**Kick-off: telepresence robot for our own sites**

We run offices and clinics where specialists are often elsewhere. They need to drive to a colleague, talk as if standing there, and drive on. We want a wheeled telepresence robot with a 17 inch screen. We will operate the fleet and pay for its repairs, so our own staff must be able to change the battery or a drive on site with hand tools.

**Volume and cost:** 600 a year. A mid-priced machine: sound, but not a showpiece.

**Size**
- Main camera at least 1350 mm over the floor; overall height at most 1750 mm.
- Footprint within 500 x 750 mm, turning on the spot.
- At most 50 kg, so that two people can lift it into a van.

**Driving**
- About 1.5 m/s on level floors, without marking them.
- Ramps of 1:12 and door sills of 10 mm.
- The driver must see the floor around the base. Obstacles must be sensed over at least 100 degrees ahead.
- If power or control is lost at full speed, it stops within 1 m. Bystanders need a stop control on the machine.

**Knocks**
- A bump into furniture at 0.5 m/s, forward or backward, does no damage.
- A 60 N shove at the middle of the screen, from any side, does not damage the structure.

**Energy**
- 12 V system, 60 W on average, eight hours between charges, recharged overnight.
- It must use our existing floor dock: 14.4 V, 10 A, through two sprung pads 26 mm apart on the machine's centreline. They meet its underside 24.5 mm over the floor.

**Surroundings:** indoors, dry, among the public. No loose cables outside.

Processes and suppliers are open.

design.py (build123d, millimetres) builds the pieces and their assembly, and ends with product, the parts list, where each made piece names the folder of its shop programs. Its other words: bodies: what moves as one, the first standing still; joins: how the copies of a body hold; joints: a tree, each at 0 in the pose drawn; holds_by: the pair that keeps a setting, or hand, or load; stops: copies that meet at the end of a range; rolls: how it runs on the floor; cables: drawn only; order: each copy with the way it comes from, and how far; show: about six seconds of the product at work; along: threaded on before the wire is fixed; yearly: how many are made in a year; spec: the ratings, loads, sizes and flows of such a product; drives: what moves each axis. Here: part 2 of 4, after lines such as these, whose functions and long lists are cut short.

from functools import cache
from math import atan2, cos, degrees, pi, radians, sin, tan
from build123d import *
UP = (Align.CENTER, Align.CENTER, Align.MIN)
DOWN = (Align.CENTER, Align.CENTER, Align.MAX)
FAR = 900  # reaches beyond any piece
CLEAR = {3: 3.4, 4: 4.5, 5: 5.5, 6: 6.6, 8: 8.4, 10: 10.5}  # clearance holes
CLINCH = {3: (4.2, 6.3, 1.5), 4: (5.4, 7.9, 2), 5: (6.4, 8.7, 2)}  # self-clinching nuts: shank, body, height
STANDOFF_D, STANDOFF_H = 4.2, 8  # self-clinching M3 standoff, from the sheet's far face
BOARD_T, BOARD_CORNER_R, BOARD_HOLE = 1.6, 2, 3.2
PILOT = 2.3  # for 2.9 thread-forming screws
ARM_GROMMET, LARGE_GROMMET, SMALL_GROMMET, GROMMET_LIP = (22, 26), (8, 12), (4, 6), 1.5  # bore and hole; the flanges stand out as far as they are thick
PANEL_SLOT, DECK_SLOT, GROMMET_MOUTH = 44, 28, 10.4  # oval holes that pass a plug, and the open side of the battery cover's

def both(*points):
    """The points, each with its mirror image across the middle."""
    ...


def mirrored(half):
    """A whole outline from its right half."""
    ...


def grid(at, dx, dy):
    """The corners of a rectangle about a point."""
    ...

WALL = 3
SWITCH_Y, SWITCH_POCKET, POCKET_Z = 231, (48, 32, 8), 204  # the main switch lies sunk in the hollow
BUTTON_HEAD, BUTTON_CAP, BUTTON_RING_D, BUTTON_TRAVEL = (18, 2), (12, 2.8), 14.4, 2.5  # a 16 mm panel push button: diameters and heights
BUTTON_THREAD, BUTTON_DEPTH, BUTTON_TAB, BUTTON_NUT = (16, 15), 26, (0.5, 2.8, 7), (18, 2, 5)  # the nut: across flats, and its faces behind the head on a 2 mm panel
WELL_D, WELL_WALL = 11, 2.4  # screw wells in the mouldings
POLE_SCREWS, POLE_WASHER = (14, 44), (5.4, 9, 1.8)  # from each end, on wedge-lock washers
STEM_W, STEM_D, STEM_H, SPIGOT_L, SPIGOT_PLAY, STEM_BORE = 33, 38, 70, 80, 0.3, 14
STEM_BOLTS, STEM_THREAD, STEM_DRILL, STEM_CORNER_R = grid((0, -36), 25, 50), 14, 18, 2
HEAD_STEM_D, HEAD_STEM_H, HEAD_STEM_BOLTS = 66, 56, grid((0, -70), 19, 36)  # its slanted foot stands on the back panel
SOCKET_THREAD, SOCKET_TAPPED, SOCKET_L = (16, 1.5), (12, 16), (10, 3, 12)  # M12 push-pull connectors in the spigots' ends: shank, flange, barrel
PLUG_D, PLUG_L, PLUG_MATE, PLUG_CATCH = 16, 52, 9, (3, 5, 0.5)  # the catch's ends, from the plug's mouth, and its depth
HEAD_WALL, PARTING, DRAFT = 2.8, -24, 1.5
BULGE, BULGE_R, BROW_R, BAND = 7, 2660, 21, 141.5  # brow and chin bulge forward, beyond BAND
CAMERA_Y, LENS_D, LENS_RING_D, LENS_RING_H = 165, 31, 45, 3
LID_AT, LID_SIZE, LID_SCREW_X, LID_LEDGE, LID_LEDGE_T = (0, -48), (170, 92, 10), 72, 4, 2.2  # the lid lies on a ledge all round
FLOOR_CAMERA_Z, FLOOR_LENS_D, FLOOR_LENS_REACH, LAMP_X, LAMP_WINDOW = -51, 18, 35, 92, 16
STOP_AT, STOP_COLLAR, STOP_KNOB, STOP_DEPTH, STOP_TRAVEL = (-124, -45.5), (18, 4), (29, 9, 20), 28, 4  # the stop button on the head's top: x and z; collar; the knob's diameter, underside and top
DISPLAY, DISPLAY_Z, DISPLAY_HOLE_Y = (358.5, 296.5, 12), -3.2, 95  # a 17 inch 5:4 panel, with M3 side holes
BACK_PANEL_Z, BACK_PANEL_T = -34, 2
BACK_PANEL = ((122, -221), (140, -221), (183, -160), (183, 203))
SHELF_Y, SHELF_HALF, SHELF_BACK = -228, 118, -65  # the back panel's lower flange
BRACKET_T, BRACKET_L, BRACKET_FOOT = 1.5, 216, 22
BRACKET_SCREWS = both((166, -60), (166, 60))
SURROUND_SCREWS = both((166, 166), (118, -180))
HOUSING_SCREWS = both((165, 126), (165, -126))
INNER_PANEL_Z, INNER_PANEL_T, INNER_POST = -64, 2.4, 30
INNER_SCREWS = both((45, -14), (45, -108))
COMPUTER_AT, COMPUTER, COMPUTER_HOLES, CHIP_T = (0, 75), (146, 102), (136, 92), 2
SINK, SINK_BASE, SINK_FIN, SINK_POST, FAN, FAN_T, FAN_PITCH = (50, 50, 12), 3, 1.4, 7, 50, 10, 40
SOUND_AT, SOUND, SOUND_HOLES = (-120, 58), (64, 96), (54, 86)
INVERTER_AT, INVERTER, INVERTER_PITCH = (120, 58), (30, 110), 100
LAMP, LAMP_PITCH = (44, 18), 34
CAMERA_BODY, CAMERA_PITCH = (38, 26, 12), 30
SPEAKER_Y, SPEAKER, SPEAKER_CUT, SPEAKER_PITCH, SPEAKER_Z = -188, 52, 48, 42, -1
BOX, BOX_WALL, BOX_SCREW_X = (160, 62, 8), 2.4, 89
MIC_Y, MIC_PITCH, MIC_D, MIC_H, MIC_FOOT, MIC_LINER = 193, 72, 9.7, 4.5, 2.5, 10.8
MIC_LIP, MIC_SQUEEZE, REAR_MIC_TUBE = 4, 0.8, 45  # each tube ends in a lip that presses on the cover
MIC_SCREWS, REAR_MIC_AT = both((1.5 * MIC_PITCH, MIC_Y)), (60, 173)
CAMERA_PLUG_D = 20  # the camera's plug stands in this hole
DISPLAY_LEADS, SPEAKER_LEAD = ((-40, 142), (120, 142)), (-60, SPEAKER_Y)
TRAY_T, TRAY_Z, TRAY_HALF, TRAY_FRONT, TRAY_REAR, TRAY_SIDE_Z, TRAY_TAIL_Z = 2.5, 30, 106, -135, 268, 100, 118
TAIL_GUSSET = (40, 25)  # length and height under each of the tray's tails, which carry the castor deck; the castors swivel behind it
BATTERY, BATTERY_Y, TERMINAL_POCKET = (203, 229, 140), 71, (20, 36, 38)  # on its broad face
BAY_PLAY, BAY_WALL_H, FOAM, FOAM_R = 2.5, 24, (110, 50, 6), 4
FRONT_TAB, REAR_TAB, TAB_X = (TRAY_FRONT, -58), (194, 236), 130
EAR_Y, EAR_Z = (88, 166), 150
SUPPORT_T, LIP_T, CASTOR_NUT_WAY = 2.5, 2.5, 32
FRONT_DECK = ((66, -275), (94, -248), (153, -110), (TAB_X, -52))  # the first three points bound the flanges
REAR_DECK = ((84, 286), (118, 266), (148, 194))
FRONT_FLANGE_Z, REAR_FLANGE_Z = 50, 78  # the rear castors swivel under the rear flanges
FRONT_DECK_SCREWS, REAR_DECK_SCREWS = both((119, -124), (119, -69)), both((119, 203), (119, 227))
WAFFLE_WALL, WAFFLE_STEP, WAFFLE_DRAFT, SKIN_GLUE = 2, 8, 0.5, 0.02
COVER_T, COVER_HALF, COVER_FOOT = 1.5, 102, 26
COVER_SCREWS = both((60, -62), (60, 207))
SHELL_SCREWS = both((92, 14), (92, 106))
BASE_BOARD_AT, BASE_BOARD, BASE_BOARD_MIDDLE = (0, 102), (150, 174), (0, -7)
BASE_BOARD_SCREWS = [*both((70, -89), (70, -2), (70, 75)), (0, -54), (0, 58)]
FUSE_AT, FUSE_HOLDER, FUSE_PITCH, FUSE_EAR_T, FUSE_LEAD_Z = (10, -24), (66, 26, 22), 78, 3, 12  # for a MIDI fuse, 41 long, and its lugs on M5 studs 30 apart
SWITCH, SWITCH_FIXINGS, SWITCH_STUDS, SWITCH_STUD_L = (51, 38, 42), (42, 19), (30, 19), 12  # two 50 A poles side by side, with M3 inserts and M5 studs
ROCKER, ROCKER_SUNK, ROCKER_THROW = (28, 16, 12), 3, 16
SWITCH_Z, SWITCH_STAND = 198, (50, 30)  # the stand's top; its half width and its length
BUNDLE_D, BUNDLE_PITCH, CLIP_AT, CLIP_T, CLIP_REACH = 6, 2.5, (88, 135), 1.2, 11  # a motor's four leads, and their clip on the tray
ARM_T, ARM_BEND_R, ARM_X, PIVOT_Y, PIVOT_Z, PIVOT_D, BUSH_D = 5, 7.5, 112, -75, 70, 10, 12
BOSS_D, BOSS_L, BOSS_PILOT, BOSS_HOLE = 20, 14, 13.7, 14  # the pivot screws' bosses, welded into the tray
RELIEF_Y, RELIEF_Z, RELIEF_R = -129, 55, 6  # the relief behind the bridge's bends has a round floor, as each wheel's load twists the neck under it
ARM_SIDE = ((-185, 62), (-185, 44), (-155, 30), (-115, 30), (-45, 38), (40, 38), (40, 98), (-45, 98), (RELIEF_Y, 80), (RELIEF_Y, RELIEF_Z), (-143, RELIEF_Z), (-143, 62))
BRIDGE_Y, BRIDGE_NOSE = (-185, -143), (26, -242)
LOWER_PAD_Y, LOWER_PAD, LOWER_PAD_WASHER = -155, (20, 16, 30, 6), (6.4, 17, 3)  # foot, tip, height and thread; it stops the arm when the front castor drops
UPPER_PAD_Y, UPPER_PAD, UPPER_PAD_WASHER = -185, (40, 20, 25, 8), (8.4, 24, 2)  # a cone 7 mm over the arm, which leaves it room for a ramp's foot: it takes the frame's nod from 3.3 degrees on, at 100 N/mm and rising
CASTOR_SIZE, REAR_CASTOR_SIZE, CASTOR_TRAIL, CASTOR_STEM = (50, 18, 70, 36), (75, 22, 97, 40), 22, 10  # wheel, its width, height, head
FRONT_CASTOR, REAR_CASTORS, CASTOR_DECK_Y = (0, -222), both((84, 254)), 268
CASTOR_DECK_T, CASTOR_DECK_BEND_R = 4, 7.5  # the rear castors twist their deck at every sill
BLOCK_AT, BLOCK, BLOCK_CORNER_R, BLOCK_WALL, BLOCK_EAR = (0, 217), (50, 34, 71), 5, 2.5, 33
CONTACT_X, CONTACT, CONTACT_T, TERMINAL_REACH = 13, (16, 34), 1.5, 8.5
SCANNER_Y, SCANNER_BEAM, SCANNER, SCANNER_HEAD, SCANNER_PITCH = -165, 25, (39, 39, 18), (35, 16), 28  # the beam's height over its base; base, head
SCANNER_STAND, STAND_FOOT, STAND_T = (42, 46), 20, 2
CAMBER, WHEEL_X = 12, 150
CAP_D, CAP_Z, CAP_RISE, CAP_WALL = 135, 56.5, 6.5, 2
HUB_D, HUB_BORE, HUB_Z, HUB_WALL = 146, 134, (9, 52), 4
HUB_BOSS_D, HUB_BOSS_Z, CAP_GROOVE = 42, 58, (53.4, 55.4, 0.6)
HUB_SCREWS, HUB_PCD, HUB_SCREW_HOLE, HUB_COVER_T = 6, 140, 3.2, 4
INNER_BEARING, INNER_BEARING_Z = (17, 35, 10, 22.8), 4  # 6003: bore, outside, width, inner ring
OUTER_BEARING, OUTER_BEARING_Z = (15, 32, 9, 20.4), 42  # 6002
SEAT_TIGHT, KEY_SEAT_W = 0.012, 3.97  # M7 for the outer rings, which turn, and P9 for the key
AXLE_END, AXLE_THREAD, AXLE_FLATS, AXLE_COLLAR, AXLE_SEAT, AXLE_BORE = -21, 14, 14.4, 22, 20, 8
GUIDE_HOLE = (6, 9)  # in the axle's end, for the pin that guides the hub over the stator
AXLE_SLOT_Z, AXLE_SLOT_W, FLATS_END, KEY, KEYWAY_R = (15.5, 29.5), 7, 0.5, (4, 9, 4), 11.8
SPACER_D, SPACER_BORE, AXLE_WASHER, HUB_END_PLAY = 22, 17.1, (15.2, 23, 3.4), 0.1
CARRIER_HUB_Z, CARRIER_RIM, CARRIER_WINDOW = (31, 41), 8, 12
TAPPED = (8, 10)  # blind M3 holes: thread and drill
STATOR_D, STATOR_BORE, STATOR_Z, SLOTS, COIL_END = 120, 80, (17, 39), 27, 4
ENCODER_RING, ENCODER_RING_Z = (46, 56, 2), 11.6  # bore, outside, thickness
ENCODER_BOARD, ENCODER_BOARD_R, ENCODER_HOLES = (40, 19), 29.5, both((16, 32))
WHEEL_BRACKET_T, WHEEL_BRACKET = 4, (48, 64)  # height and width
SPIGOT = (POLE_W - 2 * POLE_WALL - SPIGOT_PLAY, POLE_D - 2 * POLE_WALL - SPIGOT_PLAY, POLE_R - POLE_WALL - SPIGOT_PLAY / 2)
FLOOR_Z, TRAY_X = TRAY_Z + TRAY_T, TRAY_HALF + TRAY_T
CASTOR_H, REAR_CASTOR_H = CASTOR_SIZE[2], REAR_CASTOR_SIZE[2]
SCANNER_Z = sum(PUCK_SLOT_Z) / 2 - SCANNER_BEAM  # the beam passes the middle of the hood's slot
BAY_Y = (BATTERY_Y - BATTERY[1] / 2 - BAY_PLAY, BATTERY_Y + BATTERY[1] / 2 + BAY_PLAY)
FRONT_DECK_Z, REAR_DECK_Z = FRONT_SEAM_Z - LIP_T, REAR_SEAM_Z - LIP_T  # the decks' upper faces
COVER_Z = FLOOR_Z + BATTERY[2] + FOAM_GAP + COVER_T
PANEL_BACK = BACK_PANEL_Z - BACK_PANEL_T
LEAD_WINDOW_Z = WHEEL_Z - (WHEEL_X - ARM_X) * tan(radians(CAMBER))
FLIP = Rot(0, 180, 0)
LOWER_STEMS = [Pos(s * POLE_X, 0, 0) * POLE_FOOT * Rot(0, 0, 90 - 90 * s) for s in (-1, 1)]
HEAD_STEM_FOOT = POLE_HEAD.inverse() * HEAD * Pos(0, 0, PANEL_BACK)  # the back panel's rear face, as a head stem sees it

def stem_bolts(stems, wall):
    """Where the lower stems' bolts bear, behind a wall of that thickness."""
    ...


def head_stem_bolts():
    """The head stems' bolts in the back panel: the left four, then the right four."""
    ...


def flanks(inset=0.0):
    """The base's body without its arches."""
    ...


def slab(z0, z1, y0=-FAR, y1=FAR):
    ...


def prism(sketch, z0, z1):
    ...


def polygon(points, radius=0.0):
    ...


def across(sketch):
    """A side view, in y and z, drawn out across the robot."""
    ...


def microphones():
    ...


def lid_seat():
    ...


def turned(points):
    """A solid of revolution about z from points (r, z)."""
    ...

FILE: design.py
def cap_dome(inset=0.0):
    r = CAP_D / 2 - inset
    with BuildPart(mode=Mode.PRIVATE) as dome:
        with BuildSketch(Plane.XZ) as profile:
            with BuildLine():
                top, edge = (0, CAP_Z + CAP_RISE - inset), (r - 0.2, CAP_Z + 1 - inset)
                TangentArc(top, edge, tangent=(1, 0))
                Polyline(edge, (r, HUB_Z[1] - bool(inset)), (0, HUB_Z[1] - bool(inset)), top)
            make_face()
            fillet(profile.vertices().sort_by_distance((*edge, 0))[0], 3 - inset)
        revolve(axis=Axis.Z)
    return dome.part


def make_wheel_cap():
    low, high, depth = CAP_GROOVE
    r = HUB_BOSS_D / 2 + 0.1
    with BuildPart() as cap:
        add(cap_dome())
        add(cap_dome(CAP_WALL), mode=Mode.SUBTRACT)
        with BuildPart(mode=Mode.PRIVATE) as clips:  # six fingers, whose barbs snap into the hub's groove
            top = CAP_Z + CAP_RISE - CAP_WALL
            add(turned([(r + 0.2, HUB_Z[1] + 0.6), (r + 1.2, HUB_Z[1] + 0.6), (r + 1.4, top), (r - 0.1, top), (r, high + 0.08), (r - 0.5, high - 0.42), (r - 0.5, low + 0.7)]))
            with PolarLocations(r, 6):
                Box(6, 10, FAR, mode=Mode.SUBTRACT)
        add(clips.part)
    return cap.part


# ======== Sheet metal ========

def folded(line, t, r):
    """The section of a sheet of thickness t that lies to the left of a line of points, bent to the inside radius r."""
    points = [Vector(*p) for p in line]
    ways = [(b - a).normalized() for a, b in zip(points, points[1:])]
    lefts = [Vector(-w.Y, w.X) for w in ways]
    mitres = [lefts[0], *[(a + b) / (1 + a.dot(b)) for a, b in zip(lefts, lefts[1:])], lefts[-1]]
    other = [p + m * t for p, m in zip(points, mitres)]
    with BuildSketch(mode=Mode.PRIVATE) as cut:
        add(polygon([*points, *reversed(other)]))
        for k in range(1, len(points) - 1):
            inner, outer = (other[k], points[k]) if ways[k - 1].cross(ways[k]).Z > 0 else (points[k], other[k])
            fillet(cut.vertices().sort_by_distance(inner)[0], r)
            fillet(cut.vertices().sort_by_distance(outer)[0], r + t)
    return cut.sketch


def along_y(sketch, y0, y1):
    """A section in x and z, drawn out along y."""
    with BuildPart(mode=Mode.PRIVATE) as solid:
        extrude(Plane.XZ.offset(-y0) * sketch, y1 - y0, dir=(0, 1, 0))
    return solid.part


def along_x(sketch, half):
    """A section in y and z, drawn out to both sides."""
    with BuildPart(mode=Mode.PRIVATE) as solid:
        extrude(Plane.YZ * sketch, half, both=True)
    return solid.part


def holes(points, d, z, depth=12.0):
    """Upright holes through a sheet that lies at z."""
    return [Pos(x, y, z - depth / 2) * Solid.make_cylinder(d / 2, depth) for x, y in points]


def ovals(points, length, z, depth=12.0):
    """Holes for oval grommets, which lie along x."""
    with BuildSketch(mode=Mode.PRIVATE) as oval:
        SlotOverall(length, LARGE_GROMMET[1])
    return [Pos(x, y) * prism(oval.sketch, z - depth / 2, z + depth / 2) for x, y in points]


def bores(places, d, depth=12.0):
    """Holes through a sheet, along the z of each place."""
    return [place * Pos(0, 0, -depth / 2) * Solid.make_cylinder(d / 2, depth) for place in places]


def sideways(x, y, z):
    """Two places, left and right, whose z points outward."""
    return [Pos(s * x, y, z) * Rot(0, 90 * s, 0) for s in (-1, 1)]


def clip_screws(x):
    return sideways(x, CLIP_AT[0] + CLIP_REACH, CLIP_AT[1])


def make_tray():
    front_top, rear_top, bend = FRONT_DECK_Z - SUPPORT_T, REAR_DECK_Z - SUPPORT_T, 2 * TRAY_T
    floor_end, shelf = BAY_Y[1] + CASTOR_DECK_T, REAR_CASTOR_H - 2
    side = [(TRAY_FRONT, 0), (floor_end, 0), (floor_end, shelf - TAIL_GUSSET[1]), (floor_end + TAIL_GUSSET[0], shelf),
            (TRAY_REAR, shelf), (TRAY_REAR, TRAY_TAIL_Z - 6), (REAR_TAB[1], TRAY_TAIL_Z),
            (REAR_TAB[1], rear_top - bend), (REAR_TAB[0], rear_top - bend), (REAR_TAB[0], TRAY_TAIL_Z), (EAR_Y[1], TRAY_TAIL_Z),
            (EAR_Y[1], EAR_Z), (EAR_Y[0], EAR_Z), (EAR_Y[0] - 40, TRAY_SIDE_Z), (FRONT_TAB[1], TRAY_SIDE_Z), (FRONT_TAB[1], front_top - bend), (TRAY_FRONT, front_top - bend)]
    with BuildPart() as tray:
        add(along_y(folded([(-TRAY_X, EAR_Z), (-TRAY_X, TRAY_Z), (TRAY_X, TRAY_Z), (TRAY_X, EAR_Z)], TRAY_T, TRAY_T), TRAY_FRONT, TRAY_REAR))
        add(across(polygon(side)), mode=Mode.INTERSECT)
        for tab, top in ((FRONT_TAB, front_top), (REAR_TAB, rear_top)):  # tabs for the bumper supports
            flange = along_y(folded([(TRAY_X, top - bend - 1), (TRAY_X, top - TRAY_T), (TAB_X, top - TRAY_T)], TRAY_T, TRAY_T), *tab)
            add([flange, flange.mirror(Plane.YZ)])
        add(prism(polygon(mirrored([(14, LOWER_PAD_Y - 12), (45, TRAY_FRONT)])), TRAY_Z, FLOOR_Z))  # tongue for the lower travel pad
        add([*holes([(0, LOWER_PAD_Y)], CLEAR[LOWER_PAD[3]], TRAY_Z), *holes(FRONT_DECK_SCREWS, CLINCH[5][0], front_top), *holes(REAR_DECK_SCREWS, CLINCH[5][0], rear_top),
             *bores(sideways(TRAY_X, PIVOT_Y, PIVOT_Z), BOSS_HOLE), *bores(clip_screws(TRAY_X), CLINCH[4][0]),
             *bores(stem_bolts(LOWER_STEMS, TRAY_T), CLEAR[6])], mode=Mode.SUBTRACT)
        with BuildSketch(Plane.XY.offset(TRAY_Z)):  # windows that lighten the floor
            with Locations(*grid((0, BATTERY_Y), 92, 108)):
                RectangleRounded(64, 78, 12)
        extrude(amount=TRAY_T, mode=Mode.SUBTRACT)
    return tray.part


def bay_wall_outline(top):
    half, corner = TRAY_HALF, TRAY_T + 0.5
    return polygon(mirrored([(half - corner, FLOOR_Z), (half, FLOOR_Z + corner), (half, top)]))


def make_bay_wall():
    with BuildPart() as wall:
        add(along_y(bay_wall_outline(FLOOR_Z + BAY_WALL_H), BAY_Y[0] - TRAY_T, BAY_Y[0]))
    return wall.part


def contact_studs():
    return both((CONTACT_X, BLOCK_AT[1]))


def contact_leads():
    return [(x, y + TERMINAL_REACH) for x, y in contact_studs()]


def deck_way():
    """The charging leads pass the castor deck here."""
    return BLOCK_AT[0], BLOCK_AT[1] + 5


def block_screws():
    return both((BLOCK_EAR, BLOCK_AT[1]))


def make_castor_deck():
    top, back = REAR_CASTOR_H + CASTOR_DECK_T, BAY_Y[1] + CASTOR_DECK_T
    with BuildPart() as deck:
        add(along_x(folded([(back, FLOOR_Z), (back, REAR_CASTOR_H), (CASTOR_DECK_Y, REAR_CASTOR_H)], CASTOR_DECK_T, CASTOR_DECK_BEND_R), TRAY_HALF))
        add(along_y(bay_wall_outline(top + 1), 0, FAR), mode=Mode.INTERSECT)
        add(prism(polygon(mirrored([(TRAY_HALF, CASTOR_DECK_Y), (76, REAR_DECK[0][1] + SUPPORT_T)])), REAR_CASTOR_H, top))  # tongue that backs the rear support
        add([*holes(REAR_CASTORS, CLEAR[10], top), *holes(block_screws(), CLINCH[4][0], top), *ovals([deck_way()], DECK_SLOT, top)], mode=Mode.SUBTRACT)
    return deck.part


def bumper_support(half, edges, top, low):
    """A deck with a flange turned down along some of its edges, which are given anticlockwise."""
    t = SUPPORT_T
    with BuildPart(mode=Mode.PRIVATE) as support:
        add(prism(polygon(mirrored(half)), top - t, top))
        for a, b in edges:
            run = Vector(*b) - Vector(*a)
            place = Pos(*a) * Rot(0, 0, degrees(atan2(run.Y, run.X)) - 90)
            add(place * along_y(folded([(-1, top - t), (t, top - t), (t, low)], t, t) - polygon([(-2, 0), (0, 0), (0, FAR), (-2, FAR)]), 0, run.length))
    return support.part


def flange_edges(deck):
    """The bend lines across the middle and along both flanks."""
    middle, corner, end = deck[:3]
    left = lambda p: (-p[0], p[1])
    edges = [(left(end), left(corner)), (left(middle), middle), (corner, end)]
    return edges if middle[1] < 0 else [(b, a) for a, b in edges]


def stand_screws(size, y):
    return both((size[0] + STAND_FOOT / 2 + STAND_T, y))


def front_nuts():
    return [*COVER_SCREWS[:2], *stand_screws(SCANNER_STAND, SCANNER_Y)]


def rear_nuts():
    return [*COVER_SCREWS[2:], *stand_screws(SWITCH_STAND, SWITCH_Y)]


def make_front_support():
    """Its deck is whole, as it carries the upper pad ahead of its screws."""
    with BuildPart() as support:
        add(bumper_support(FRONT_DECK, flange_edges(FRONT_DECK), FRONT_DECK_Z, FRONT_FLANGE_Z))
        add([*holes(front_nuts(), CLINCH[4][0], FRONT_DECK_Z), *holes(FRONT_DECK_SCREWS, CLEAR[5], FRONT_DECK_Z),
             *holes([(0, UPPER_PAD_Y)], CLEAR[UPPER_PAD[3]], FRONT_DECK_Z), *holes([FRONT_CASTOR], CASTOR_NUT_WAY, FRONT_DECK_Z)], mode=Mode.SUBTRACT)
    return support.part


def make_rear_support():
    """Its M5 screws have play, so that it is set against the castor deck's tongue."""
    with BuildPart() as support:
        add(bumper_support(REAR_DECK, flange_edges(REAR_DECK), REAR_DECK_Z, REAR_FLANGE_Z))
        add([*holes(rear_nuts(), CLINCH[4][0], REAR_DECK_Z), *holes(REAR_DECK_SCREWS, CLEAR[6], REAR_DECK_Z)], mode=Mode.SUBTRACT)
        with BuildSketch(Plane.XY.offset(REAR_DECK_Z)):  # the charging leads come up here
            with Locations((0, 240)):
                RectangleRounded(68, 44, 8)
        extrude(amount=-SUPPORT_T, mode=Mode.SUBTRACT)
    return support.part


def holder_screws(at=FUSE_AT):
    return [(at[0] + s * FUSE_PITCH / 2, at[1]) for s in (-1, 1)]


def switch_screws():
    return grid((0, SWITCH_Y), *SWITCH_FIXINGS)


def base_posts():
    return [(BASE_BOARD_AT[0] + x, BASE_BOARD_AT[1] + y) for x, y in BASE_BOARD_SCREWS]


def terminals():
    """The battery's plus and minus, on the floors of their pockets."""
    depth, length, height = TERMINAL_POCKET
    return [Pos(BATTERY[0] / 2 - depth, BATTERY_Y + s * (BATTERY[1] - length) / 2, FLOOR_Z + BATTERY[2] - height + 12) * Rot(0, 90, 0) for s in (-1, 1)]


def battery_leads():
    return [(t.position.X + 3, t.position.Y) for t in terminals()]


def make_battery_cover():
    front, rear, under = BAY_Y[0], BAY_Y[1], COVER_Z - COVER_T
    line = [(front - COVER_FOOT, FRONT_DECK_Z), (front, FRONT_DECK_Z), (front, under), (rear, under), (rear, REAR_DECK_Z), (rear + COVER_FOOT, REAR_DECK_Z)]
    with BuildPart() as cover:
        add(along_x(folded(line, COVER_T, COVER_T), COVER_HALF))
        add([*holes(COVER_SCREWS[:2], CLEAR[4], FRONT_DECK_Z), *holes(COVER_SCREWS[2:], CLEAR[4], REAR_DECK_Z),
             *holes([*SHELL_SCREWS, *holder_screws()], CLINCH[4][0], COVER_Z), *holes(base_posts(), STANDOFF_D, COVER_Z),
             *holes(battery_leads(), LARGE_GROMMET[1], COVER_Z)], mode=Mode.SUBTRACT)
        with Locations(*[(x, y, COVER_Z) for x, y in battery_leads()]):  # open to the edge: the leads slip in with their ends on
            Box(COVER_HALF, GROMMET_MOUTH, 4 * COVER_T, align=(Align.MIN, Align.CENTER, Align.CENTER), mode=Mode.SUBTRACT)
    return cover.part


def scanner_screws():
    return grid((0, SCANNER_Y), SCANNER_PITCH, SCANNER_PITCH)[::3]


def hat(size, y, deck, top):
    """A stand on a bumper support's deck."""
    x, length = size
    foot, under = x + STAND_FOOT + STAND_T, top - STAND_T
    line = [(-foot, deck), (-x, deck), (-x, under), (x, under), (x, deck), (foot, deck)]
    with BuildPart(mode=Mode.PRIVATE) as stand:
        add(along_y(folded(line, STAND_T, STAND_T), y - length / 2, y + length / 2))
        add(holes(stand_screws(size, y), CLEAR[4], deck), mode=Mode.SUBTRACT)
    return stand.part


def make_scanner_stand():
    with BuildPart() as stand:
        add(hat(SCANNER_STAND, SCANNER_Y, FRONT_DECK_Z, SCANNER_Z))
        add(holes(scanner_screws(), CLEAR[3], SCANNER_Z), mode=Mode.SUBTRACT)
    return stand.part


def make_switch_stand():
    with BuildPart() as stand:
        add(hat(SWITCH_STAND, SWITCH_Y, REAR_DECK_Z, SWITCH_Z))
        add(holes(switch_screws(), CLEAR[3], SWITCH_Z), mode=Mode.SUBTRACT)
        with BuildSketch(Plane.XY.offset(SWITCH_Z)):
            with Locations((0, SWITCH_Y)):
                RectangleRounded(ROCKER[0] + 4, ROCKER[1] + 1, 1)
        extrude(amount=-STAND_T, mode=Mode.SUBTRACT)
    return stand.part


def make_arm():
    x, top, low = ARM_X, CASTOR_H + ARM_T, CASTOR_H - ARM_BEND_R - 1
    with BuildPart() as arm:
        add(along_y(folded([(-x, low), (-x, CASTOR_H), (x, CASTOR_H), (x, low)], ARM_T, ARM_BEND_R), *BRIDGE_Y))
        add(prism(polygon(mirrored([BRIDGE_NOSE, (x - 2 * ARM_T, BRIDGE_Y[0])])), CASTOR_H, top))
        with BuildSketch(Plane.YZ.offset(x)) as side:
            add(polygon(ARM_SIDE))
            fillet(side.vertices().filter_by_position(Axis.X, -50, 50), 5)
            fillet(side.vertices().filter_by_position(Axis.Y, RELIEF_Z - 1, RELIEF_Z + 1), RELIEF_R)
            with Locations((PIVOT_Y, PIVOT_Z)):
                Circle(BUSH_D / 2, mode=Mode.SUBTRACT)
            with Locations((0, LEAD_WINDOW_Z)):  # room for the bend of the motor's leads
                Circle(ARM_GROMMET[1] / 2, mode=Mode.SUBTRACT)
        cheek = extrude(amount=ARM_T)
        add(cheek.mirror(Plane.YZ))
        add(holes([FRONT_CASTOR], CLEAR[10], top), mode=Mode.SUBTRACT)
    return arm.part


def make_wheel_bracket():
    """In the wheel's own frame: a channel whose legs are cut aslant, to lean the wheel in."""
    t, (height, width) = WHEEL_BRACKET_T, WHEEL_BRACKET
    leg = lambda x: -(WHEEL_X - ARM_X - ARM_T) / cos(radians(CAMBER)) - x * tan(radians(CAMBER))
    inner = width / 2 - t
    with BuildPart() as bracket:
        add(along_x(folded([(-inner, -60), (-inner, -t), (inner, -t), (inner, -60)], t, t), height / 2))
        add(along_y(polygon([(-height, leg(-height)), (height, leg(height)), (height, 1), (-height, 1)]), -width, width), mode=Mode.INTERSECT)
        with BuildSketch():  # the axle's flats slide up into this fork, so that a motor goes in with its nut and its plugs on
            gap, mouth = (AXLE_FLATS + 0.3) / 2, height / 2
            Circle(INNER_BEARING[0] / 2 + 0.1)
            Rectangle(FAR, 2 * gap, mode=Mode.INTERSECT)
            add(polygon([(0, -gap), (mouth - 3, -gap), (mouth, -gap - 1.5), (mouth, gap + 1.5), (mouth - 3, gap), (0, gap)]))
        extrude(amount=-t, mode=Mode.SUBTRACT)
    return bracket.part


def make_contact():
    """A gilded skid; its rear end is turned up, to ride onto the dock's springs."""
    width, length = CONTACT
    line = [(-length / 2, -CONTACT_T), (length / 2 + 3, -CONTACT_T), (length / 2 + 13, -CONTACT_T + 10 * tan(radians(35)))]
    with BuildPart() as contact:
        add(along_x(folded(line, CONTACT_T, 2 * CONTACT_T), width / 2))
        add(holes([(0, 0)], 4, 0), mode=Mode.SUBTRACT)
    return contact.part


def board_posts():
    """The standoffs behind the back panel."""
    inverter = [(INVERTER_AT[0], INVERTER_AT[1] + s * INVERTER_PITCH / 2) for s in (-1, 1)]
    return [*grid(COMPUTER_AT, *COMPUTER_HOLES), *grid(SOUND_AT, *SOUND_HOLES), *inverter]


def camera_screws():
    return both((CAMERA_PITCH / 2, CAMERA_Y))


def rear_mic_screws():
    return [(REAR_MIC_AT[0] + s * 14, REAR_MIC_AT[1]) for s in (-1, 1)]


def on_shelf(x, rise=0.0):
    """A place on the back panel's flange, whose z points up."""
    return Pos(x, SHELF_Y + rise, FLOOR_CAMERA_Z) * Rot(-90, 0, 0)


def lamp_posts():
    return [s * LAMP_X + k * LAMP_PITCH / 2 for s in (-1, 1) for k in (-1, 1)]


def make_back_panel():
    t, z = BACK_PANEL_T, BACK_PANEL_Z
    with BuildPart() as panel:
        with BuildSketch(Plane.XY.offset(PANEL_BACK)) as outline:
            add(polygon(mirrored(BACK_PANEL[1:])))
            fillet(outline.vertices(), 6)
        extrude(amount=t)
        add(along_x(folded([(BACK_PANEL[0][1] + 1, z), (SHELF_Y, z), (SHELF_Y, SHELF_BACK)], t, t), SHELF_HALF))
        add([*holes(board_posts(), STANDOFF_D, z), *holes(INNER_SCREWS, STANDOFF_D, z), *holes([*MIC_SCREWS, *rear_mic_screws()], CLINCH[3][0], z),
             *holes([*HOUSING_SCREWS, *both((BOX_SCREW_X, SPEAKER_Y))], CLINCH[4][0], z), *holes(head_stem_bolts(), CLEAR[6], z),
             *holes([*SURROUND_SCREWS, *camera_screws(), *BRACKET_SCREWS], CLEAR[3], z), *holes([*microphones(), REAR_MIC_AT], MIC_LINER + 0.4, z),
             *ovals(DISPLAY_LEADS, PANEL_SLOT, z), *holes([SPEAKER_LEAD], SMALL_GROMMET[1], z), *holes([(0, CAMERA_Y)], CAMERA_PLUG_D, z),
             *bores([on_shelf(0)], FLOOR_LENS_D + 0.6), *bores([on_shelf(s * CAMERA_PITCH / 2) for s in (-1, 1)], CLEAR[3]),
             *bores([on_shelf(s * LAMP_X) for s in (-1, 1)], LAMP_WINDOW), *bores([on_shelf(x) for x in lamp_posts()], STANDOFF_D)], mode=Mode.SUBTRACT)
    return panel.part


def display_screws():
    return [place for y in (-DISPLAY_HOLE_Y, DISPLAY_HOLE_Y) for place in sideways(DISPLAY[0] / 2 + BRACKET_T, y, DISPLAY_Z - DISPLAY[2] / 2)]


def make_display_bracket():
    """The right one; the left is the same, turned about z."""
    x, t = DISPLAY[0] / 2 + BRACKET_T, BRACKET_T
    with BuildPart() as bracket:
        add(along_y(folded([(x - BRACKET_FOOT, BACK_PANEL_Z), (x, BACK_PANEL_Z), (x, DISPLAY_Z - 1)], t, t), -BRACKET_L / 2, BRACKET_L / 2))
        add([*bores(display_screws()[1::2], CLEAR[3]), *holes(BRACKET_SCREWS[1::2], CLINCH[3][0], BACK_PANEL_Z)], mode=Mode.SUBTRACT)
    return bracket.part


def make_foam_pad():
    with BuildPart() as pad:
        with BuildSketch():
            RectangleRounded(*FOAM[:2], FOAM_R)
        extrude(amount=FOAM[2])
    return pad.part

# ======== Machined pieces ========

def stem(depth, height):
    """A block under a spigot that fills the pole's end; a lead runs through both to a socket in the spigot's end, and two M5 screws come from the rear."""
    with BuildPart(mode=Mode.PRIVATE) as body:
        with BuildSketch():
            with Locations((0, (STEM_D - depth) / 2)):
                RectangleRounded(STEM_W, depth, STEM_CORNER_R)
        extrude(amount=-height)
        with BuildSketch():
            RectangleRounded(*SPIGOT)
        extrude(amount=SPIGOT_L)
        chamfer(body.faces().sort_by(Axis.Z)[-1].edges(), 1)
        Cylinder(STEM_BORE / 2, FAR, mode=Mode.SUBTRACT)
        with Locations((0, 0, SPIGOT_L)):
            for d, deep in zip((SOCKET_THREAD[0], SOCKET_THREAD[0] - SOCKET_THREAD[1]), SOCKET_TAPPED):
                Cylinder(d / 2, deep, align=DOWN, mode=Mode.SUBTRACT)
        with Locations(*[Pos(0, 0, z) * Rot(-90, 0, 0) for z in POLE_SCREWS]):
            Cylinder(2.5, STEM_D, align=UP, mode=Mode.SUBTRACT)
    return body.part


def bolt_holes(places):
    """Blind M6 holes that run down the z of each place."""
    return [place * FLIP * Solid.make_cylinder(r, depth) for place in places for r, depth in ((3, STEM_THREAD), (2.5, STEM_DRILL))]


def make_lower_stem():
    with BuildPart() as lower:
        add(stem(STEM_D, STEM_H))
        with Locations(*[Pos(0, 0, z) * Rot(90, 0, 0) for z in POLE_SCREWS]):  # M5 in front too, so that it fits either side
            Cylinder(2.5, STEM_D, align=UP, mode=Mode.SUBTRACT)
        add(bolt_holes(stem_bolts([Pos()], 0)), mode=Mode.SUBTRACT)
    return lower.part


def foot_bolts():
    return [HEAD_STEM_FOOT * Pos(x, y) for x, y in HEAD_STEM_BOLTS]


def make_head_stem():
    with BuildPart() as upper:
        add(stem(HEAD_STEM_D, HEAD_STEM_H))
        split(bisect_by=Plane(HEAD_STEM_FOOT), keep=Keep.BOTTOM)
        add(bolt_holes(foot_bolts()), mode=Mode.SUBTRACT)
    return upper.part


def boss_profile():
    """Radius and z along the pivot boss, from the face on which the shoulder screw seats."""
    return [(BOSS_PILOT / 2 - 0.3, 0), (BOSS_PILOT / 2, -0.3), (BOSS_PILOT / 2, -TRAY_T), (BOSS_D / 2, -TRAY_T), (BOSS_D / 2, -BOSS_L)]


def make_pivot_boss():
    with BuildPart() as boss:
        add(turned([(0, 0), *boss_profile(), (0, -BOSS_L)]))
        Hole(4)  # M8
    return boss.part


def axle_profile():
    """Radius and z along the axle, from its threaded end."""
    inner, outer = INNER_BEARING[0] / 2 - 0.006, OUTER_BEARING[0] / 2 - 0.006  # g6: the inner rings stand still, and slide on by hand
    thread, collar, seat = AXLE_THREAD / 2, AXLE_COLLAR / 2, AXLE_SEAT / 2
    step, end = 0.4 - WHEEL_BRACKET_T, OUTER_BEARING_Z + OUTER_BEARING[2]
    shoulder = INNER_BEARING_Z + INNER_BEARING[2]
    return [(thread - 1.2, AXLE_END), (thread, AXLE_END + 1.2), (thread, step - 3.15), (thread - 1.1, step - 3.15), (thread - 1.1, step), (inner - 0.4, step), (inner, step + 0.4),
            (inner, shoulder), (collar, shoulder), (collar, CARRIER_HUB_Z[0]), (seat, CARRIER_HUB_Z[0]), (seat, OUTER_BEARING_Z - 0.5), (seat - 0.5, OUTER_BEARING_Z),
            (outer, OUTER_BEARING_Z), (outer, end - 0.5), (outer - 0.5, end)]


def key_place():
    return Pos(AXLE_SEAT / 2 - 2.5, 0, sum(CARRIER_HUB_Z) / 2 + 0.4) * Rot(0, 90, 0)


def make_axle():
    profile = axle_profile()
    with BuildPart() as axle:
        add(turned([(0, AXLE_END), *profile, (0, profile[-1][1])]))
        with Locations((0, 0, AXLE_SLOT_Z[1] - 4)):  # the cable's way
            Cylinder(AXLE_BORE / 2, FAR, align=DOWN, mode=Mode.SUBTRACT)
            Cone(AXLE_BORE / 2, 0, AXLE_BORE * 0.3, align=UP, mode=Mode.SUBTRACT)
        with Locations((0, 0, profile[-1][1] - GUIDE_HOLE[1])):
            Cylinder(GUIDE_HOLE[0] / 2, FAR, align=UP, mode=Mode.SUBTRACT)
            Cone(0, GUIDE_HOLE[0] / 2, GUIDE_HOLE[0] * 0.3, align=DOWN, mode=Mode.SUBTRACT)
        with BuildSketch(Plane.YZ):
            with Locations((0, sum(AXLE_SLOT_Z) / 2)):
                SlotOverall(AXLE_SLOT_Z[1] - AXLE_SLOT_Z[0], AXLE_SLOT_W, rotation=90)
        extrude(amount=AXLE_COLLAR, mode=Mode.SUBTRACT)
        with Locations(*[(0, s * (AXLE_FLATS / 2 + 5), FLATS_END) for s in (-1, 1)]):  # flats that take the motor's reaction
            Box(2 * AXLE_COLLAR, 10, WHEEL_BRACKET_T + FLATS_END, align=DOWN, mode=Mode.SUBTRACT)
        with BuildSketch(Plane(key_place())):
            SlotOverall(KEY[1], KEY_SEAT_W)
        extrude(amount=KEY[2], mode=Mode.SUBTRACT)
    return axle.part


def make_spacer():
    with BuildPart() as spacer:
        Cylinder(SPACER_D / 2, INNER_BEARING_Z, align=UP)
        Hole(SPACER_BORE / 2)
    return spacer.part


def carrier_windows():
    return [(0, -24), (0, 24), (24, 0), (-24, 0)]


def tapped(points, z):
    """Blind M3 holes that run up from a face at z."""
    return [Pos(x, y, z) * Solid.make_cylinder(r, depth) for x, y in points for r, depth in zip((1.5, 1.25), TAPPED)]


def carrier_profile():
    bore, hub, outer = AXLE_SEAT / 2 - 0.02, 16, STATOR_BORE / 2 - 0.02
    rim, (low, high), (z0, z1) = STATOR_BORE / 2 - CARRIER_RIM, CARRIER_HUB_Z, STATOR_Z
    return [(bore + 0.5, low), (hub, low), (hub, z1 - 4), (rim, z1 - 4), (rim, z0), (outer - 0.5, z0), (outer, z0 + 0.5), (outer, z1),
            (outer + 2, z1), (outer + 2, high), (bore, high), (bore, low + 0.5)]


def make_stator_carrier():
    with BuildPart() as carrier:
        add(turned(carrier_profile()))
        with Locations((KEYWAY_R, 0, 0)):
            Box(6, KEY[0], FAR, align=(Align.MAX, Align.CENTER, Align.CENTER), mode=Mode.SUBTRACT)
        add([*holes(carrier_windows(), CARRIER_WINDOW, STATOR_Z[1], 20), *tapped(ENCODER_HOLES, STATOR_Z[0])], mode=Mode.SUBTRACT)
    return carrier.part


def hub_screws():
    return [(HUB_PCD / 2 * cos(radians(k * 360 / HUB_SCREWS)), HUB_PCD / 2 * sin(radians(k * 360 / HUB_SCREWS))) for k in range(HUB_SCREWS)]


def hub_profile():
    """The boss is open under the cap, for the guide pin and for a puller."""
    (z0, z1), outer, bore, boss, seat = HUB_Z, HUB_D / 2, HUB_BORE / 2, HUB_BOSS_D / 2, (OUTER_BEARING[1] - SEAT_TIGHT) / 2
    low, high, depth = CAP_GROOVE
    floor, stop = z1 - HUB_WALL, OUTER_BEARING_Z + OUTER_BEARING[2] + HUB_END_PLAY
    return [(bore + 0.5, z0), (outer, z0), (outer, z1 - 0.5), (outer - 0.5, z1), (boss, z1), (boss, low), (boss - depth, low), (boss - depth, high), (boss, high),
            (boss, HUB_BOSS_Z - 1), (boss - 1, HUB_BOSS_Z), (seat - 3, HUB_BOSS_Z), (seat - 3, stop), (seat, stop),
            (seat, OUTER_BEARING_Z + 0.5), (seat + 0.5, OUTER_BEARING_Z), (boss, OUTER_BEARING_Z), (boss, floor), (bore - 2, floor), (bore - 2, STATOR_Z[1]),
            (bore, STATOR_Z[1]), (bore, z0 + 0.5)]


def make_hub():
    with BuildPart() as hub:
        add(turned(hub_profile()))
        add(tapped(hub_screws(), HUB_Z[0]), mode=Mode.SUBTRACT)
    return hub.part


def hub_cover_profile():
    z1, seat, pilot = HUB_Z[0], (INNER_BEARING[1] - SEAT_TIGHT) / 2, HUB_BORE / 2 - 0.03
    z0, top, ring = z1 - HUB_COVER_T, INNER_BEARING_Z + INNER_BEARING[2], ENCODER_RING[0] / 2 - 0.03
    return [(seat - 3, 2), (seat + 4, 2), (seat + 7, z0), (HUB_D / 2 - 0.5, z0), (HUB_D / 2, z0 + 0.5), (HUB_D / 2, z1), (pilot, z1), (pilot, z1 + 1.5), (pilot - 0.5, z1 + 2),
            (pilot - 3, z1 + 2), (pilot - 3, z1), (ENCODER_RING[1] / 2, z1), (ENCODER_RING[1] / 2, ENCODER_RING_Z), (ring, ENCODER_RING_Z), (ring, top - 0.4),
            (seat + 0.5, top - 0.4), (seat, top - 0.9), (seat, INNER_BEARING_Z), (seat - 3, INNER_BEARING_Z)]


def make_hub_cover():
    with BuildPart() as cover:
        add(turned(hub_cover_profile()))
        add(holes(hub_screws(), HUB_SCREW_HOLE, HUB_Z[0] - HUB_COVER_T), mode=Mode.SUBTRACT)
    return cover.part


def sink_screws():
    return grid((0, 0), FAN_PITCH, FAN_PITCH)


def sink_section():
    """Thin fins between two posts, which take the fan's screws."""
    width, _, height = SINK
    fins = [(-FAN_PITCH / 2, SINK_POST), *[(k * 5, SINK_FIN) for k in (-2.5, -1.5, -0.5, 0.5, 1.5, 2.5)], (FAN_PITCH / 2, SINK_POST)]
    comb = [p for x, w in fins for p in ((x - w / 2, SINK_BASE), (x - w / 2, height), (x + w / 2, height), (x + w / 2, SINK_BASE))]
    return [(-width / 2, 0), (-width / 2, SINK_BASE), *comb, (width / 2, SINK_BASE), (width / 2, 0)]


def make_heat_sink():
    with BuildPart() as sink:
        add(along_y(polygon(sink_section()), -SINK[1] / 2, SINK[1] / 2))
        add(holes(sink_screws(), CLEAR[3], 0, 3 * SINK[2]), mode=Mode.SUBTRACT)
    return sink.part


# ======== Small mouldings ========

def cushion_back(deck, grow=0.0):
    """The line of a bumper support's flanges, on their outer faces."""
    with BuildSketch(mode=Mode.PRIVATE) as back:
        middle, corner, end = deck[:3]
        beyond = Vector(*end) + (Vector(*end) - Vector(*corner)) * 0.2
        add(polygon(mirrored([middle, corner, (beyond.X, beyond.Y)])))
        offset(amount=2 * SUPPORT_T + grow, kind=Kind.INTERSECTION)
    return back.sketch


def cushion(deck, low, top):
    """A waffle of upright cells between the support and the skin; they are closed above, and widen downward for the core."""
    end, way = deck[2][1], 1 if deck[0][1] > 0 else -1
    roof, lean = top - WAFFLE_WALL, (top - low) * tan(radians(WAFFLE_DRAFT))
    span = lambda inset: sorted((end + (3 + inset) * way, way * FAR))
    with BuildPart(mode=Mode.PRIVATE) as cells:
        add(flanks(WALL + SKIN_GLUE + WAFFLE_WALL) & slab(low - 1, roof))
        add(across(polygon([(end + (3 + WAFFLE_WALL) * way, low - 1), (end + (3 + WAFFLE_WALL + lean) * way, top), (way * FAR, top), (way * FAR, low - 1)])), mode=Mode.INTERSECT)
        loft([Plane.XY.offset(low - 2) * cushion_back(deck, WAFFLE_WALL - lean / 2), Plane.XY.offset(top) * cushion_back(deck, WAFFLE_WALL + lean / 2)], ruled=True, mode=Mode.SUBTRACT)
        rib = along_y(polygon(mirrored([((WAFFLE_WALL - lean) / 2, low - 2), ((WAFFLE_WALL + lean) / 2, top)])), 40, FAR / 3)
        with Locations(*[Pos(0, end - 12 * way) * Rot(0, 0, 90 - 90 * way + k * WAFFLE_STEP) for k in range(-9, 10)]):
            add(rib, mode=Mode.SUBTRACT)
    with BuildPart() as waffle:
        add(flanks(WALL + SKIN_GLUE) & slab(low, top, *span(0)))
        add([prism(cushion_back(deck), 0, FAR), cells.part], mode=Mode.SUBTRACT)
    return waffle.part


def make_front_cushion():
    return cushion(FRONT_DECK, FRONT_FLANGE_Z + 1, FRONT_DECK_Z - 5)


def make_rear_cushion():
    return cushion(REAR_DECK, REAR_FLANGE_Z + 1, REAR_DECK_Z - 5)


def tub(size, radius, depth, inset=0.0):
    """A drafted box that stands on z = 0 and widens upward."""
    grow = depth * tan(radians(DRAFT))
    with BuildPart(mode=Mode.PRIVATE) as box:
        with BuildSketch(Plane.XY.offset(inset)):
            RectangleRounded(size[0] - 2 * (grow + inset), size[1] - 2 * (grow + inset), radius - inset)
        extrude(amount=depth - inset + bool(inset), taper=-DRAFT)
        fillet(box.faces().sort_by(Axis.Z)[0].edges(), 3.2 - inset)
    return box.part


def ear(at, turn, depth, t):
    """A screw lug at a tub's rim."""
    with BuildPart(mode=Mode.PRIVATE) as lug:
        with BuildSketch(Plane.XY.offset(depth - t)):
            with Locations(Pos(*at) * Rot(0, 0, turn)):
                Circle(7)
                Rectangle(12, 14, align=(Align.MAX, Align.CENTER))
                Circle(CLEAR[4] / 2, mode=Mode.SUBTRACT)
        extrude(amount=t)
    return lug.part


def make_contact_block():
    depth = BLOCK[2]
    with BuildPart() as block:
        add(tub(BLOCK, BLOCK_CORNER_R, depth))
        add([ear((s * BLOCK_EAR, 0), 90 - 90 * s, depth, BLOCK_WALL) for s in (-1, 1)])
        with Locations(*both((CONTACT_X - CONTACT[0] / 2 - 0.9, 0))):  # ribs that keep the contacts from turning toward each other
            Box(1.4, 24, CONTACT_T - 0.3, align=DOWN)
        add([tub(BLOCK, BLOCK_CORNER_R, depth, BLOCK_WALL), *holes(both((CONTACT_X, 0)), CLEAR[4], 0)], mode=Mode.SUBTRACT)
    return block.part


def speaker_screws():
    return grid((0, 0), SPEAKER_PITCH, SPEAKER_PITCH)


def make_speaker_box():
    """Its face lies on z = 0; the back panel closes it."""
    depth = SPEAKER_Z - BACK_PANEL_Z
    with BuildPart() as box:
        add(tub(BOX, BOX[2], depth))
        add([ear((s * BOX_SCREW_X, 0), 90 - 90 * s, depth, BOX_WALL) for s in (-1, 1)])
        add(tub(BOX, BOX[2], depth, BOX_WALL), mode=Mode.SUBTRACT)
        with Locations(*[(x, y, 1) for x, y in speaker_screws()]):
            Cone(3, 2.8, 8, align=UP)
        add([*holes([(0, 0)], SPEAKER_CUT + 0.4, 0), *holes(speaker_screws(), PILOT, 0, 30)], mode=Mode.SUBTRACT)
    return box.part


def front_tubes():
    """x and length of each front microphone's tube, which follows the bulge of the brow."""
    return [(x, round(BULGE - HEAD_WALL - x * x / (2 * BULGE_R) - BACK_PANEL_Z + MIC_SQUEEZE, 1)) for x, _ in microphones()]


def mic_seat(tube):
    return tube - MIC_LIP - MIC_H


def mic_mount(tubes, screws, length):
    """Soft tubes on a foot; each lines its hole in the back panel, and holds a capsule behind its lip."""
    r = MIC_D / 2 - 0.1
    with BuildPart() as mount:
        with BuildSketch():
            SlotOverall(length, 17)
        extrude(amount=MIC_FOOT)
        for x, top in tubes:
            seat, lip, low = mic_seat(top), top - MIC_LIP, -BACK_PANEL_T - 0.5
            add(Pos(x, 0) * turned([(0, low), (MIC_LINER / 2 - 0.1, low), (MIC_LINER / 2, 0), (6.9, 0), (6.4, lip), (r + 1.4, top), (0, top)]))
            add(Pos(x, 0) * turned([(0, low), (4.2, low), (3.8, seat), (r, seat), (r, lip), (r + 0.3, top), (0, top)]), mode=Mode.SUBTRACT)
        add(holes(screws, CLEAR[3], 0), mode=Mode.SUBTRACT)
    return mount.part


def make_front_mic_mount():
    return mic_mount(front_tubes(), [(x, 0) for x, _ in MIC_SCREWS], 4 * MIC_PITCH + 17)


def make_rear_mic_mount():
    return mic_mount([(0, REAR_MIC_TUBE)], [(x - REAR_MIC_AT[0], 0) for x, _ in rear_mic_screws()], 40)


def make_inner_panel():
    """The floor of the compartment under the lid."""
    z0, z1, top = INNER_PANEL_Z, INNER_PANEL_Z - INNER_PANEL_T, lid_seat() + WELL_WALL
    with BuildPart() as panel:
        with BuildSketch(Plane.XY.offset(z1)):
            with Locations((0, sum(y for _, y in INNER_SCREWS) / 4)):
                RectangleRounded(LID_SIZE[0] - 4, 112, 10)
        extrude(amount=INNER_PANEL_T)
        for at in both((LID_SCREW_X, LID_AT[1])):  # posts for the lid
            add(Pos(*at) * turned([(0, z1 + 1), (5.2, z1 + 1), (4.9, top + 12), (3.3, top + 9), (3.1, top), (0, top)]))
            add(Pos(*at) * turned([(0, z0), (3, z0), (2.7, top + 13), (PILOT / 2, top + 11), (PILOT / 2, top), (0, top)]), mode=Mode.SUBTRACT)
        add([*holes(INNER_SCREWS, CLEAR[3], z0), *holes([(-50, LID_AT[1] + 12)], 12, z0)], mode=Mode.SUBTRACT)
    return panel.part


# ======== Circuit boards ========

def board(size, screws, at=(0, 0)):
    with BuildPart() as bare:
        with BuildSketch():
            with Locations(at):
                RectangleRounded(*size, BOARD_CORNER_R)
            with Locations(*screws):
                Circle(BOARD_HOLE / 2, mode=Mode.SUBTRACT)
        extrude(amount=BOARD_T)
    return bare.part


def make_base_board():
    return board(BASE_BOARD, BASE_BOARD_SCREWS, BASE_BOARD_MIDDLE)


def make_sound_board():
    return board(SOUND, grid((0, 0), *SOUND_HOLES))


def make_lamp_board():
    return board(LAMP, both((LAMP_PITCH / 2, 0)))


def make_encoder_board():
    return board(ENCODER_BOARD, ENCODER_HOLES, (0, ENCODER_BOARD_R))


# ======== Bought parts unless a comment says so ========

def hexagon(af, z0, z1):
    with BuildPart(mode=Mode.PRIVATE) as solid:
        with BuildSketch(Plane.XY.offset(z0)):
            RegularPolygon(af / 2, 6, major_radius=False)
        extrude(amount=z1 - z0)
    return solid.part


def ring(bore, outside, z0, z1):
    return turned([(bore / 2, z0), (outside / 2, z0), (outside / 2, z1), (bore / 2, z1)])


def make_button_screw(d, length):  # ISO 7380
    head, height, key = {3: (5.7, 1.65, 2), 4: (7.6, 2.2, 2.5), 5: (9.5, 2.75, 3), 6: (10.5, 3.3, 4), 8: (14, 4.4, 5)}[d]
    with BuildPart() as screw:
        add(turned([(0, -length), (d * 0.38, -length), (d / 2, d * 0.12 - length), (d / 2, 0), (head / 2, 0), (head / 2, height * 0.15), (head * 0.45, height * 0.4), (key * 0.65, height), (0, height)]))
        add(hexagon(key, height * 0.35, height), mode=Mode.SUBTRACT)
    return screw.part


def make_flange_screw(d, length):  # ISO 7380-2; the ribs under its flange bite into what it clamps, and are drawn flat
    flange, rim, dome, height, key = {4: (9.4, 0.8, 7.2, 2.2, 2.5), 6: (13.6, 1.2, 10, 3.3, 4)}[d]
    with BuildPart() as screw:
        add(turned([(0, -length), (d * 0.38, -length), (d / 2, d * 0.12 - length), (d / 2, 0), (flange / 2, 0), (flange / 2, rim), (dome / 2, rim),
                    (dome * 0.42, height * 0.7), (key * 0.65, height), (0, height)]))
        add(hexagon(key, height * 0.35, height), mode=Mode.SUBTRACT)
    return screw.part


def make_tapping_screw(length):  # 2.9, pan head
    with BuildPart() as screw:
        add(turned([(0, -length), (0.3, -length), (1.45, 2.3 - length), (1.45, 0), (2.75, 0), (2.75, 1.4), (1.8, 2.4), (0, 2.4)]))
        with Locations(Pos(0, 0, 2.4), Pos(0, 0, 2.4) * Rot(0, 0, 90)):
            Box(3, 0.7, 3, mode=Mode.SUBTRACT)
    return screw.part


def make_nut(d, af, height, collar=0.0):
    with BuildPart() as nut:
        add(hexagon(af, 0, height))
        if collar:
            Cylinder(af * 0.45, height + collar, align=UP)
        Hole(d / 2)
    return nut.part


def make_flange_nut():  # DIN 6923, M10
    with BuildPart() as nut:
        add([hexagon(15, 0, 10), turned([(0, 0), (10.9, 0), (10.9, 1.5), (7.5, 3), (0, 3)])])
        Hole(CASTOR_STEM / 2)
    return nut.part


def make_washer(bore, outside, t):
    with BuildPart() as washer:
        add(ring(bore, outside, 0, t))
    return washer.part


def make_clinch_nut(d):
    shank, body, height = CLINCH[d]
    with BuildPart() as nut:
        Cylinder(body / 2, height, align=UP)
        Cylinder(shank / 2, 0.9, align=DOWN)
        Hole(d / 2)
    return nut.part


def make_standoff(length):
    return make_washer(3, STANDOFF_D, length)


def make_stud():  # self-clinching; its head lies flush in the contact
    with BuildPart() as stud:
        Cylinder(2, 15, align=UP)
    return stud.part


def make_ring_terminal(d, upright=False):
    reach = TERMINAL_REACH if upright else 1.6 * d
    with BuildPart() as terminal:
        with BuildSketch():
            Circle(d)
            Rectangle(reach + (0 if upright else 3), d - 0.4, align=(Align.MIN, Align.CENTER))
            Circle(d / 2 + 0.2, mode=Mode.SUBTRACT)
        extrude(amount=1)
        with Locations(Pos(reach, 0, 4.5) if upright else Pos(reach, 0, d / 2) * Rot(0, 90, 0)):
            Cylinder(d / 2, 9 if upright else d)
    return terminal.part


def make_pivot_screw():  # ISO 7379, 10 x 10, M8
    with BuildPart() as screw:
        add(turned([(0, -13), (3.2, -13), (4, -12.2), (4, -2.8), (3.1, -2.8), (3.1, 0), (PIVOT_D / 2 - 0.02, 0), (PIVOT_D / 2 - 0.02, 10), (8, 10), (8, 17), (0, 17)]))
        add(hexagon(5, 13, 17), mode=Mode.SUBTRACT)
    return screw.part


def make_pivot_bush():
    with BuildPart() as bush:
        add(turned([(PIVOT_D / 2 + 0.02, 1), (9, 1), (9, 0), (BUSH_D / 2, 0), (BUSH_D / 2, -5.2), (BUSH_D / 2 - 0.3, -6), (PIVOT_D / 2 + 0.02, -6)]))
    return bush.part


def make_travel_pad(foot, tip, height, screw):
    with BuildPart() as pad:
        Cone(foot / 2, tip / 2, height, align=UP)
        Cylinder(screw / 2, 8, align=UP, mode=Mode.SUBTRACT)
    return pad.part


def make_castor_head(size):
    r = size[3] / 2
    with BuildPart() as head:
        add(turned([(0, 15), (4, 15), (CASTOR_STEM / 2, 14), (CASTOR_STEM / 2, 0), (r - 2, 0), (r, -2), (r, -4), (6, -4), (6, -6.4), (8.5, -6.4), (8.5, -8.4), (0, -8.4)]))
    return head.part


def castor_axle(size):
    return Pos(0, CASTOR_TRAIL, size[0] / 2 - size[2]) * Rot(0, 90, 0)


def make_castor_fork(size):
    d, width, height, head = size
    top, gap, t, axle = -4.2, width + 4, 2, d / 2 - height
    with BuildPart() as fork:
        with BuildSketch(Plane.XY.offset(top)):
            Circle(head / 2)
            Rectangle(gap + 2 * t, 25)
            Circle(6.1, mode=Mode.SUBTRACT)
        extrude(amount=-t)
        for side in (-1, 1):
            with BuildSketch(Plane.YZ.offset(side * (gap + t) / 2)):
                Polygon((-12.5, top), (CASTOR_TRAIL - 6, axle - 5), (CASTOR_TRAIL + 7, axle - 4), (12.5, top), align=None)
                with Locations((CASTOR_TRAIL, axle)):
                    Circle(8)
            extrude(amount=t / 2, both=True)
        with Locations(castor_axle(size)):
            Cylinder(5, gap + 2 * t + 5)
            Cylinder(5, gap, mode=Mode.SUBTRACT)
            Cylinder(3, gap)
    return fork.part


def make_castor_wheel(size):
    r, w = size[0] / 2, size[1] / 2
    half = [(3.1, w + 1.8), (7, w + 1.8), (7, 4.5), (r - 6.5, 4.5), (r - 6.5, w), (r, w)]
    with BuildPart() as wheel:
        add(turned([*half, *[(r, -z) for r, z in reversed(half)]]))
        fillet(wheel.edges().filter_by(GeomType.CIRCLE).group_by(SortBy.RADIUS)[-1], 0.4 * w)
    return wheel.part


def make_battery():
    depth, length, height = TERMINAL_POCKET
    with BuildPart() as battery:
        with Locations((0, BATTERY_Y, FLOOR_Z)):
            Box(*BATTERY, align=UP)
        fillet(battery.edges().filter_by(Axis.X), 4)
        with Locations(*[(BATTERY[0] / 2, BATTERY_Y + s * BATTERY[1] / 2, FLOOR_Z + BATTERY[2]) for s in (-1, 1)]):
            Box(2 * depth, 2 * length, 2 * height, mode=Mode.SUBTRACT)
        with Locations(*terminals()):  # M6 inserts
            Cylinder(3, 12, align=DOWN, mode=Mode.SUBTRACT)
    return battery.part


def make_fuse_holder():
    """The fuse, its studs and the leads' lugs lie under the cover"""
    length, width, height = FUSE_HOLDER
    with BuildPart() as holder:
        with BuildSketch():
            RectangleRounded(length, width, 3)
        extrude(amount=height)
        fillet(holder.faces().sort_by(Axis.Z)[-1].edges(), 2)
        with BuildSketch():
            SlotCenterToCenter(FUSE_PITCH, 14)
        extrude(amount=FUSE_EAR_T)
        add(holes(holder_screws((0, 0)), CLEAR[4], 0), mode=Mode.SUBTRACT)
    return holder.part


def make_switch():
    """Its face lies on z = 0; a barrier stands between the studs of the two poles."""
    with BuildPart() as switch:
        with BuildSketch():
            RectangleRounded(*SWITCH[:2], 2)
        extrude(amount=-SWITCH[2])
        with Locations((0, 0, -SWITCH[2])):
            Box(SWITCH[0], 2, SWITCH_STUD_L, align=DOWN)
            with Locations(*grid((0, 0), *SWITCH_STUDS)):
                Cylinder(2.5, SWITCH_STUD_L, align=DOWN)
        Box(ROCKER[0] + 2, ROCKER[1] + 0.2, 3 * ROCKER_SUNK, align=DOWN, mode=Mode.SUBTRACT)
        add(holes(grid((0, 0), *SWITCH_FIXINGS), 3, 0), mode=Mode.SUBTRACT)
    return switch.part


def make_rocker():
    """It rocks about y."""
    length, width, height = ROCKER
    top = height + ROCKER_SUNK
    with BuildPart() as rocker:
        add(along_y(polygon(mirrored([(length / 2, -ROCKER_SUNK), (length / 2, top), (1, top - 2.5)])), -width / 2, width / 2))
    return rocker.part


def make_button_body():
    (head, height), (d, length) = BUTTON_HEAD, BUTTON_THREAD
    with BuildPart() as body:
        Cylinder(head / 2, height, align=UP)
        chamfer(body.edges().sort_by(Axis.Z)[-1], 0.8)
        Cylinder(d / 2, length, align=DOWN)
        Cylinder(d / 2 - 1, BUTTON_DEPTH, align=DOWN)
        with Locations((0, 0, -BUTTON_DEPTH)):
            Box(*BUTTON_TAB, align=DOWN)
            with Locations((-4, 0), (4, 0), (0, -4), (0, 4)):
                Box(*BUTTON_TAB, align=DOWN)
        with Locations((0, 0, height)):  # the ring of light, and the cap's well
            Cylinder(BUTTON_RING_D / 2, 0.5, mode=Mode.SUBTRACT)
            Cylinder(BUTTON_CAP[0] / 2 + 0.1, 2 * BUTTON_TRAVEL + 0.1, align=DOWN, mode=Mode.SUBTRACT)
    return body.part


def make_button_cap():
    with BuildPart() as cap:
        with Locations((0, 0, BUTTON_HEAD[1] - BUTTON_TRAVEL)):
            Cylinder(BUTTON_CAP[0] / 2, BUTTON_CAP[1], align=UP)
        fillet(cap.edges().sort_by(Axis.Z)[-1], 0.25)
    return cap.part


def make_stop_button():
    """Its collar bears on z = 0."""
    (collar_d, height), (d, length) = STOP_COLLAR, BUTTON_THREAD
    with BuildPart() as body:
        Cylinder(collar_d / 2, height, align=UP)
        Cylinder(d / 2, length, align=DOWN)
        Cylinder(d / 2 - 1, STOP_DEPTH, align=DOWN)
        with Locations((0, 0, height)):  # the knob's well
            Cylinder(BUTTON_CAP[0] / 2 + 0.1, height + STOP_TRAVEL + 0.1, align=DOWN, mode=Mode.SUBTRACT)
    return body.part


def make_stop_knob():
    (width, low, top), shank = STOP_KNOB, BUTTON_CAP[0] / 2
    r = width / 2
    with BuildPart() as knob:
        add(turned([(0, 0), (shank, 0), (shank, low), (r - 1, low), (r, low + 1), (r, top - 5), (r - 4, top), (0, top)]))
    return knob.part


def make_button_nut():
    af, near, far = BUTTON_NUT
    with BuildPart() as nut:
        add(hexagon(af, -far, -near))
        Hole(BUTTON_THREAD[0] / 2 + 0.04)
    return nut.part


def make_grommet(size, wall):
    """Its groove lies between z = 0 and the wall's thickness."""
    (bore, hole), t = size, GROMMET_LIP
    with BuildPart() as grommet:
        add([ring(bore, hole + 2 * t, z, z + t) for z in (-t, wall)])
        fillet(grommet.edges().filter_by(GeomType.CIRCLE).group_by(SortBy.RADIUS)[-1], 0.4 * t)
        add(ring(bore, hole, 0, wall))
    return grommet.part


def make_oval_grommet(length, wall):
    (bore, hole), t = LARGE_GROMMET, GROMMET_LIP
    with BuildPart() as grommet:
        for z, high, lip in ((-t, t, t), (0, wall, 0), (wall, t, t)):
            with BuildSketch(Plane.XY.offset(z)):
                SlotOverall(length + 2 * lip, hole + 2 * lip)
                SlotOverall(length - hole + bore, bore, mode=Mode.SUBTRACT)
            extrude(amount=high)
    return grommet.part


def make_pole_socket():
    """Its flange bears on z = 0."""
    shank, flange, barrel = SOCKET_L
    with BuildPart() as socket:
        add(hexagon(19, 0, flange))
        Cylinder(SOCKET_THREAD[0] / 2, shank, align=DOWN)
        Cylinder(6, flange + barrel, align=UP)
        chamfer(socket.edges().sort_by(Axis.Z)[-1], 0.6)
        (low, high, depth), mouth = PLUG_CATCH, flange + barrel - PLUG_MATE
        add(ring(12 - 2 * depth, 14, mouth + low, mouth + high), mode=Mode.SUBTRACT)
    return socket.part
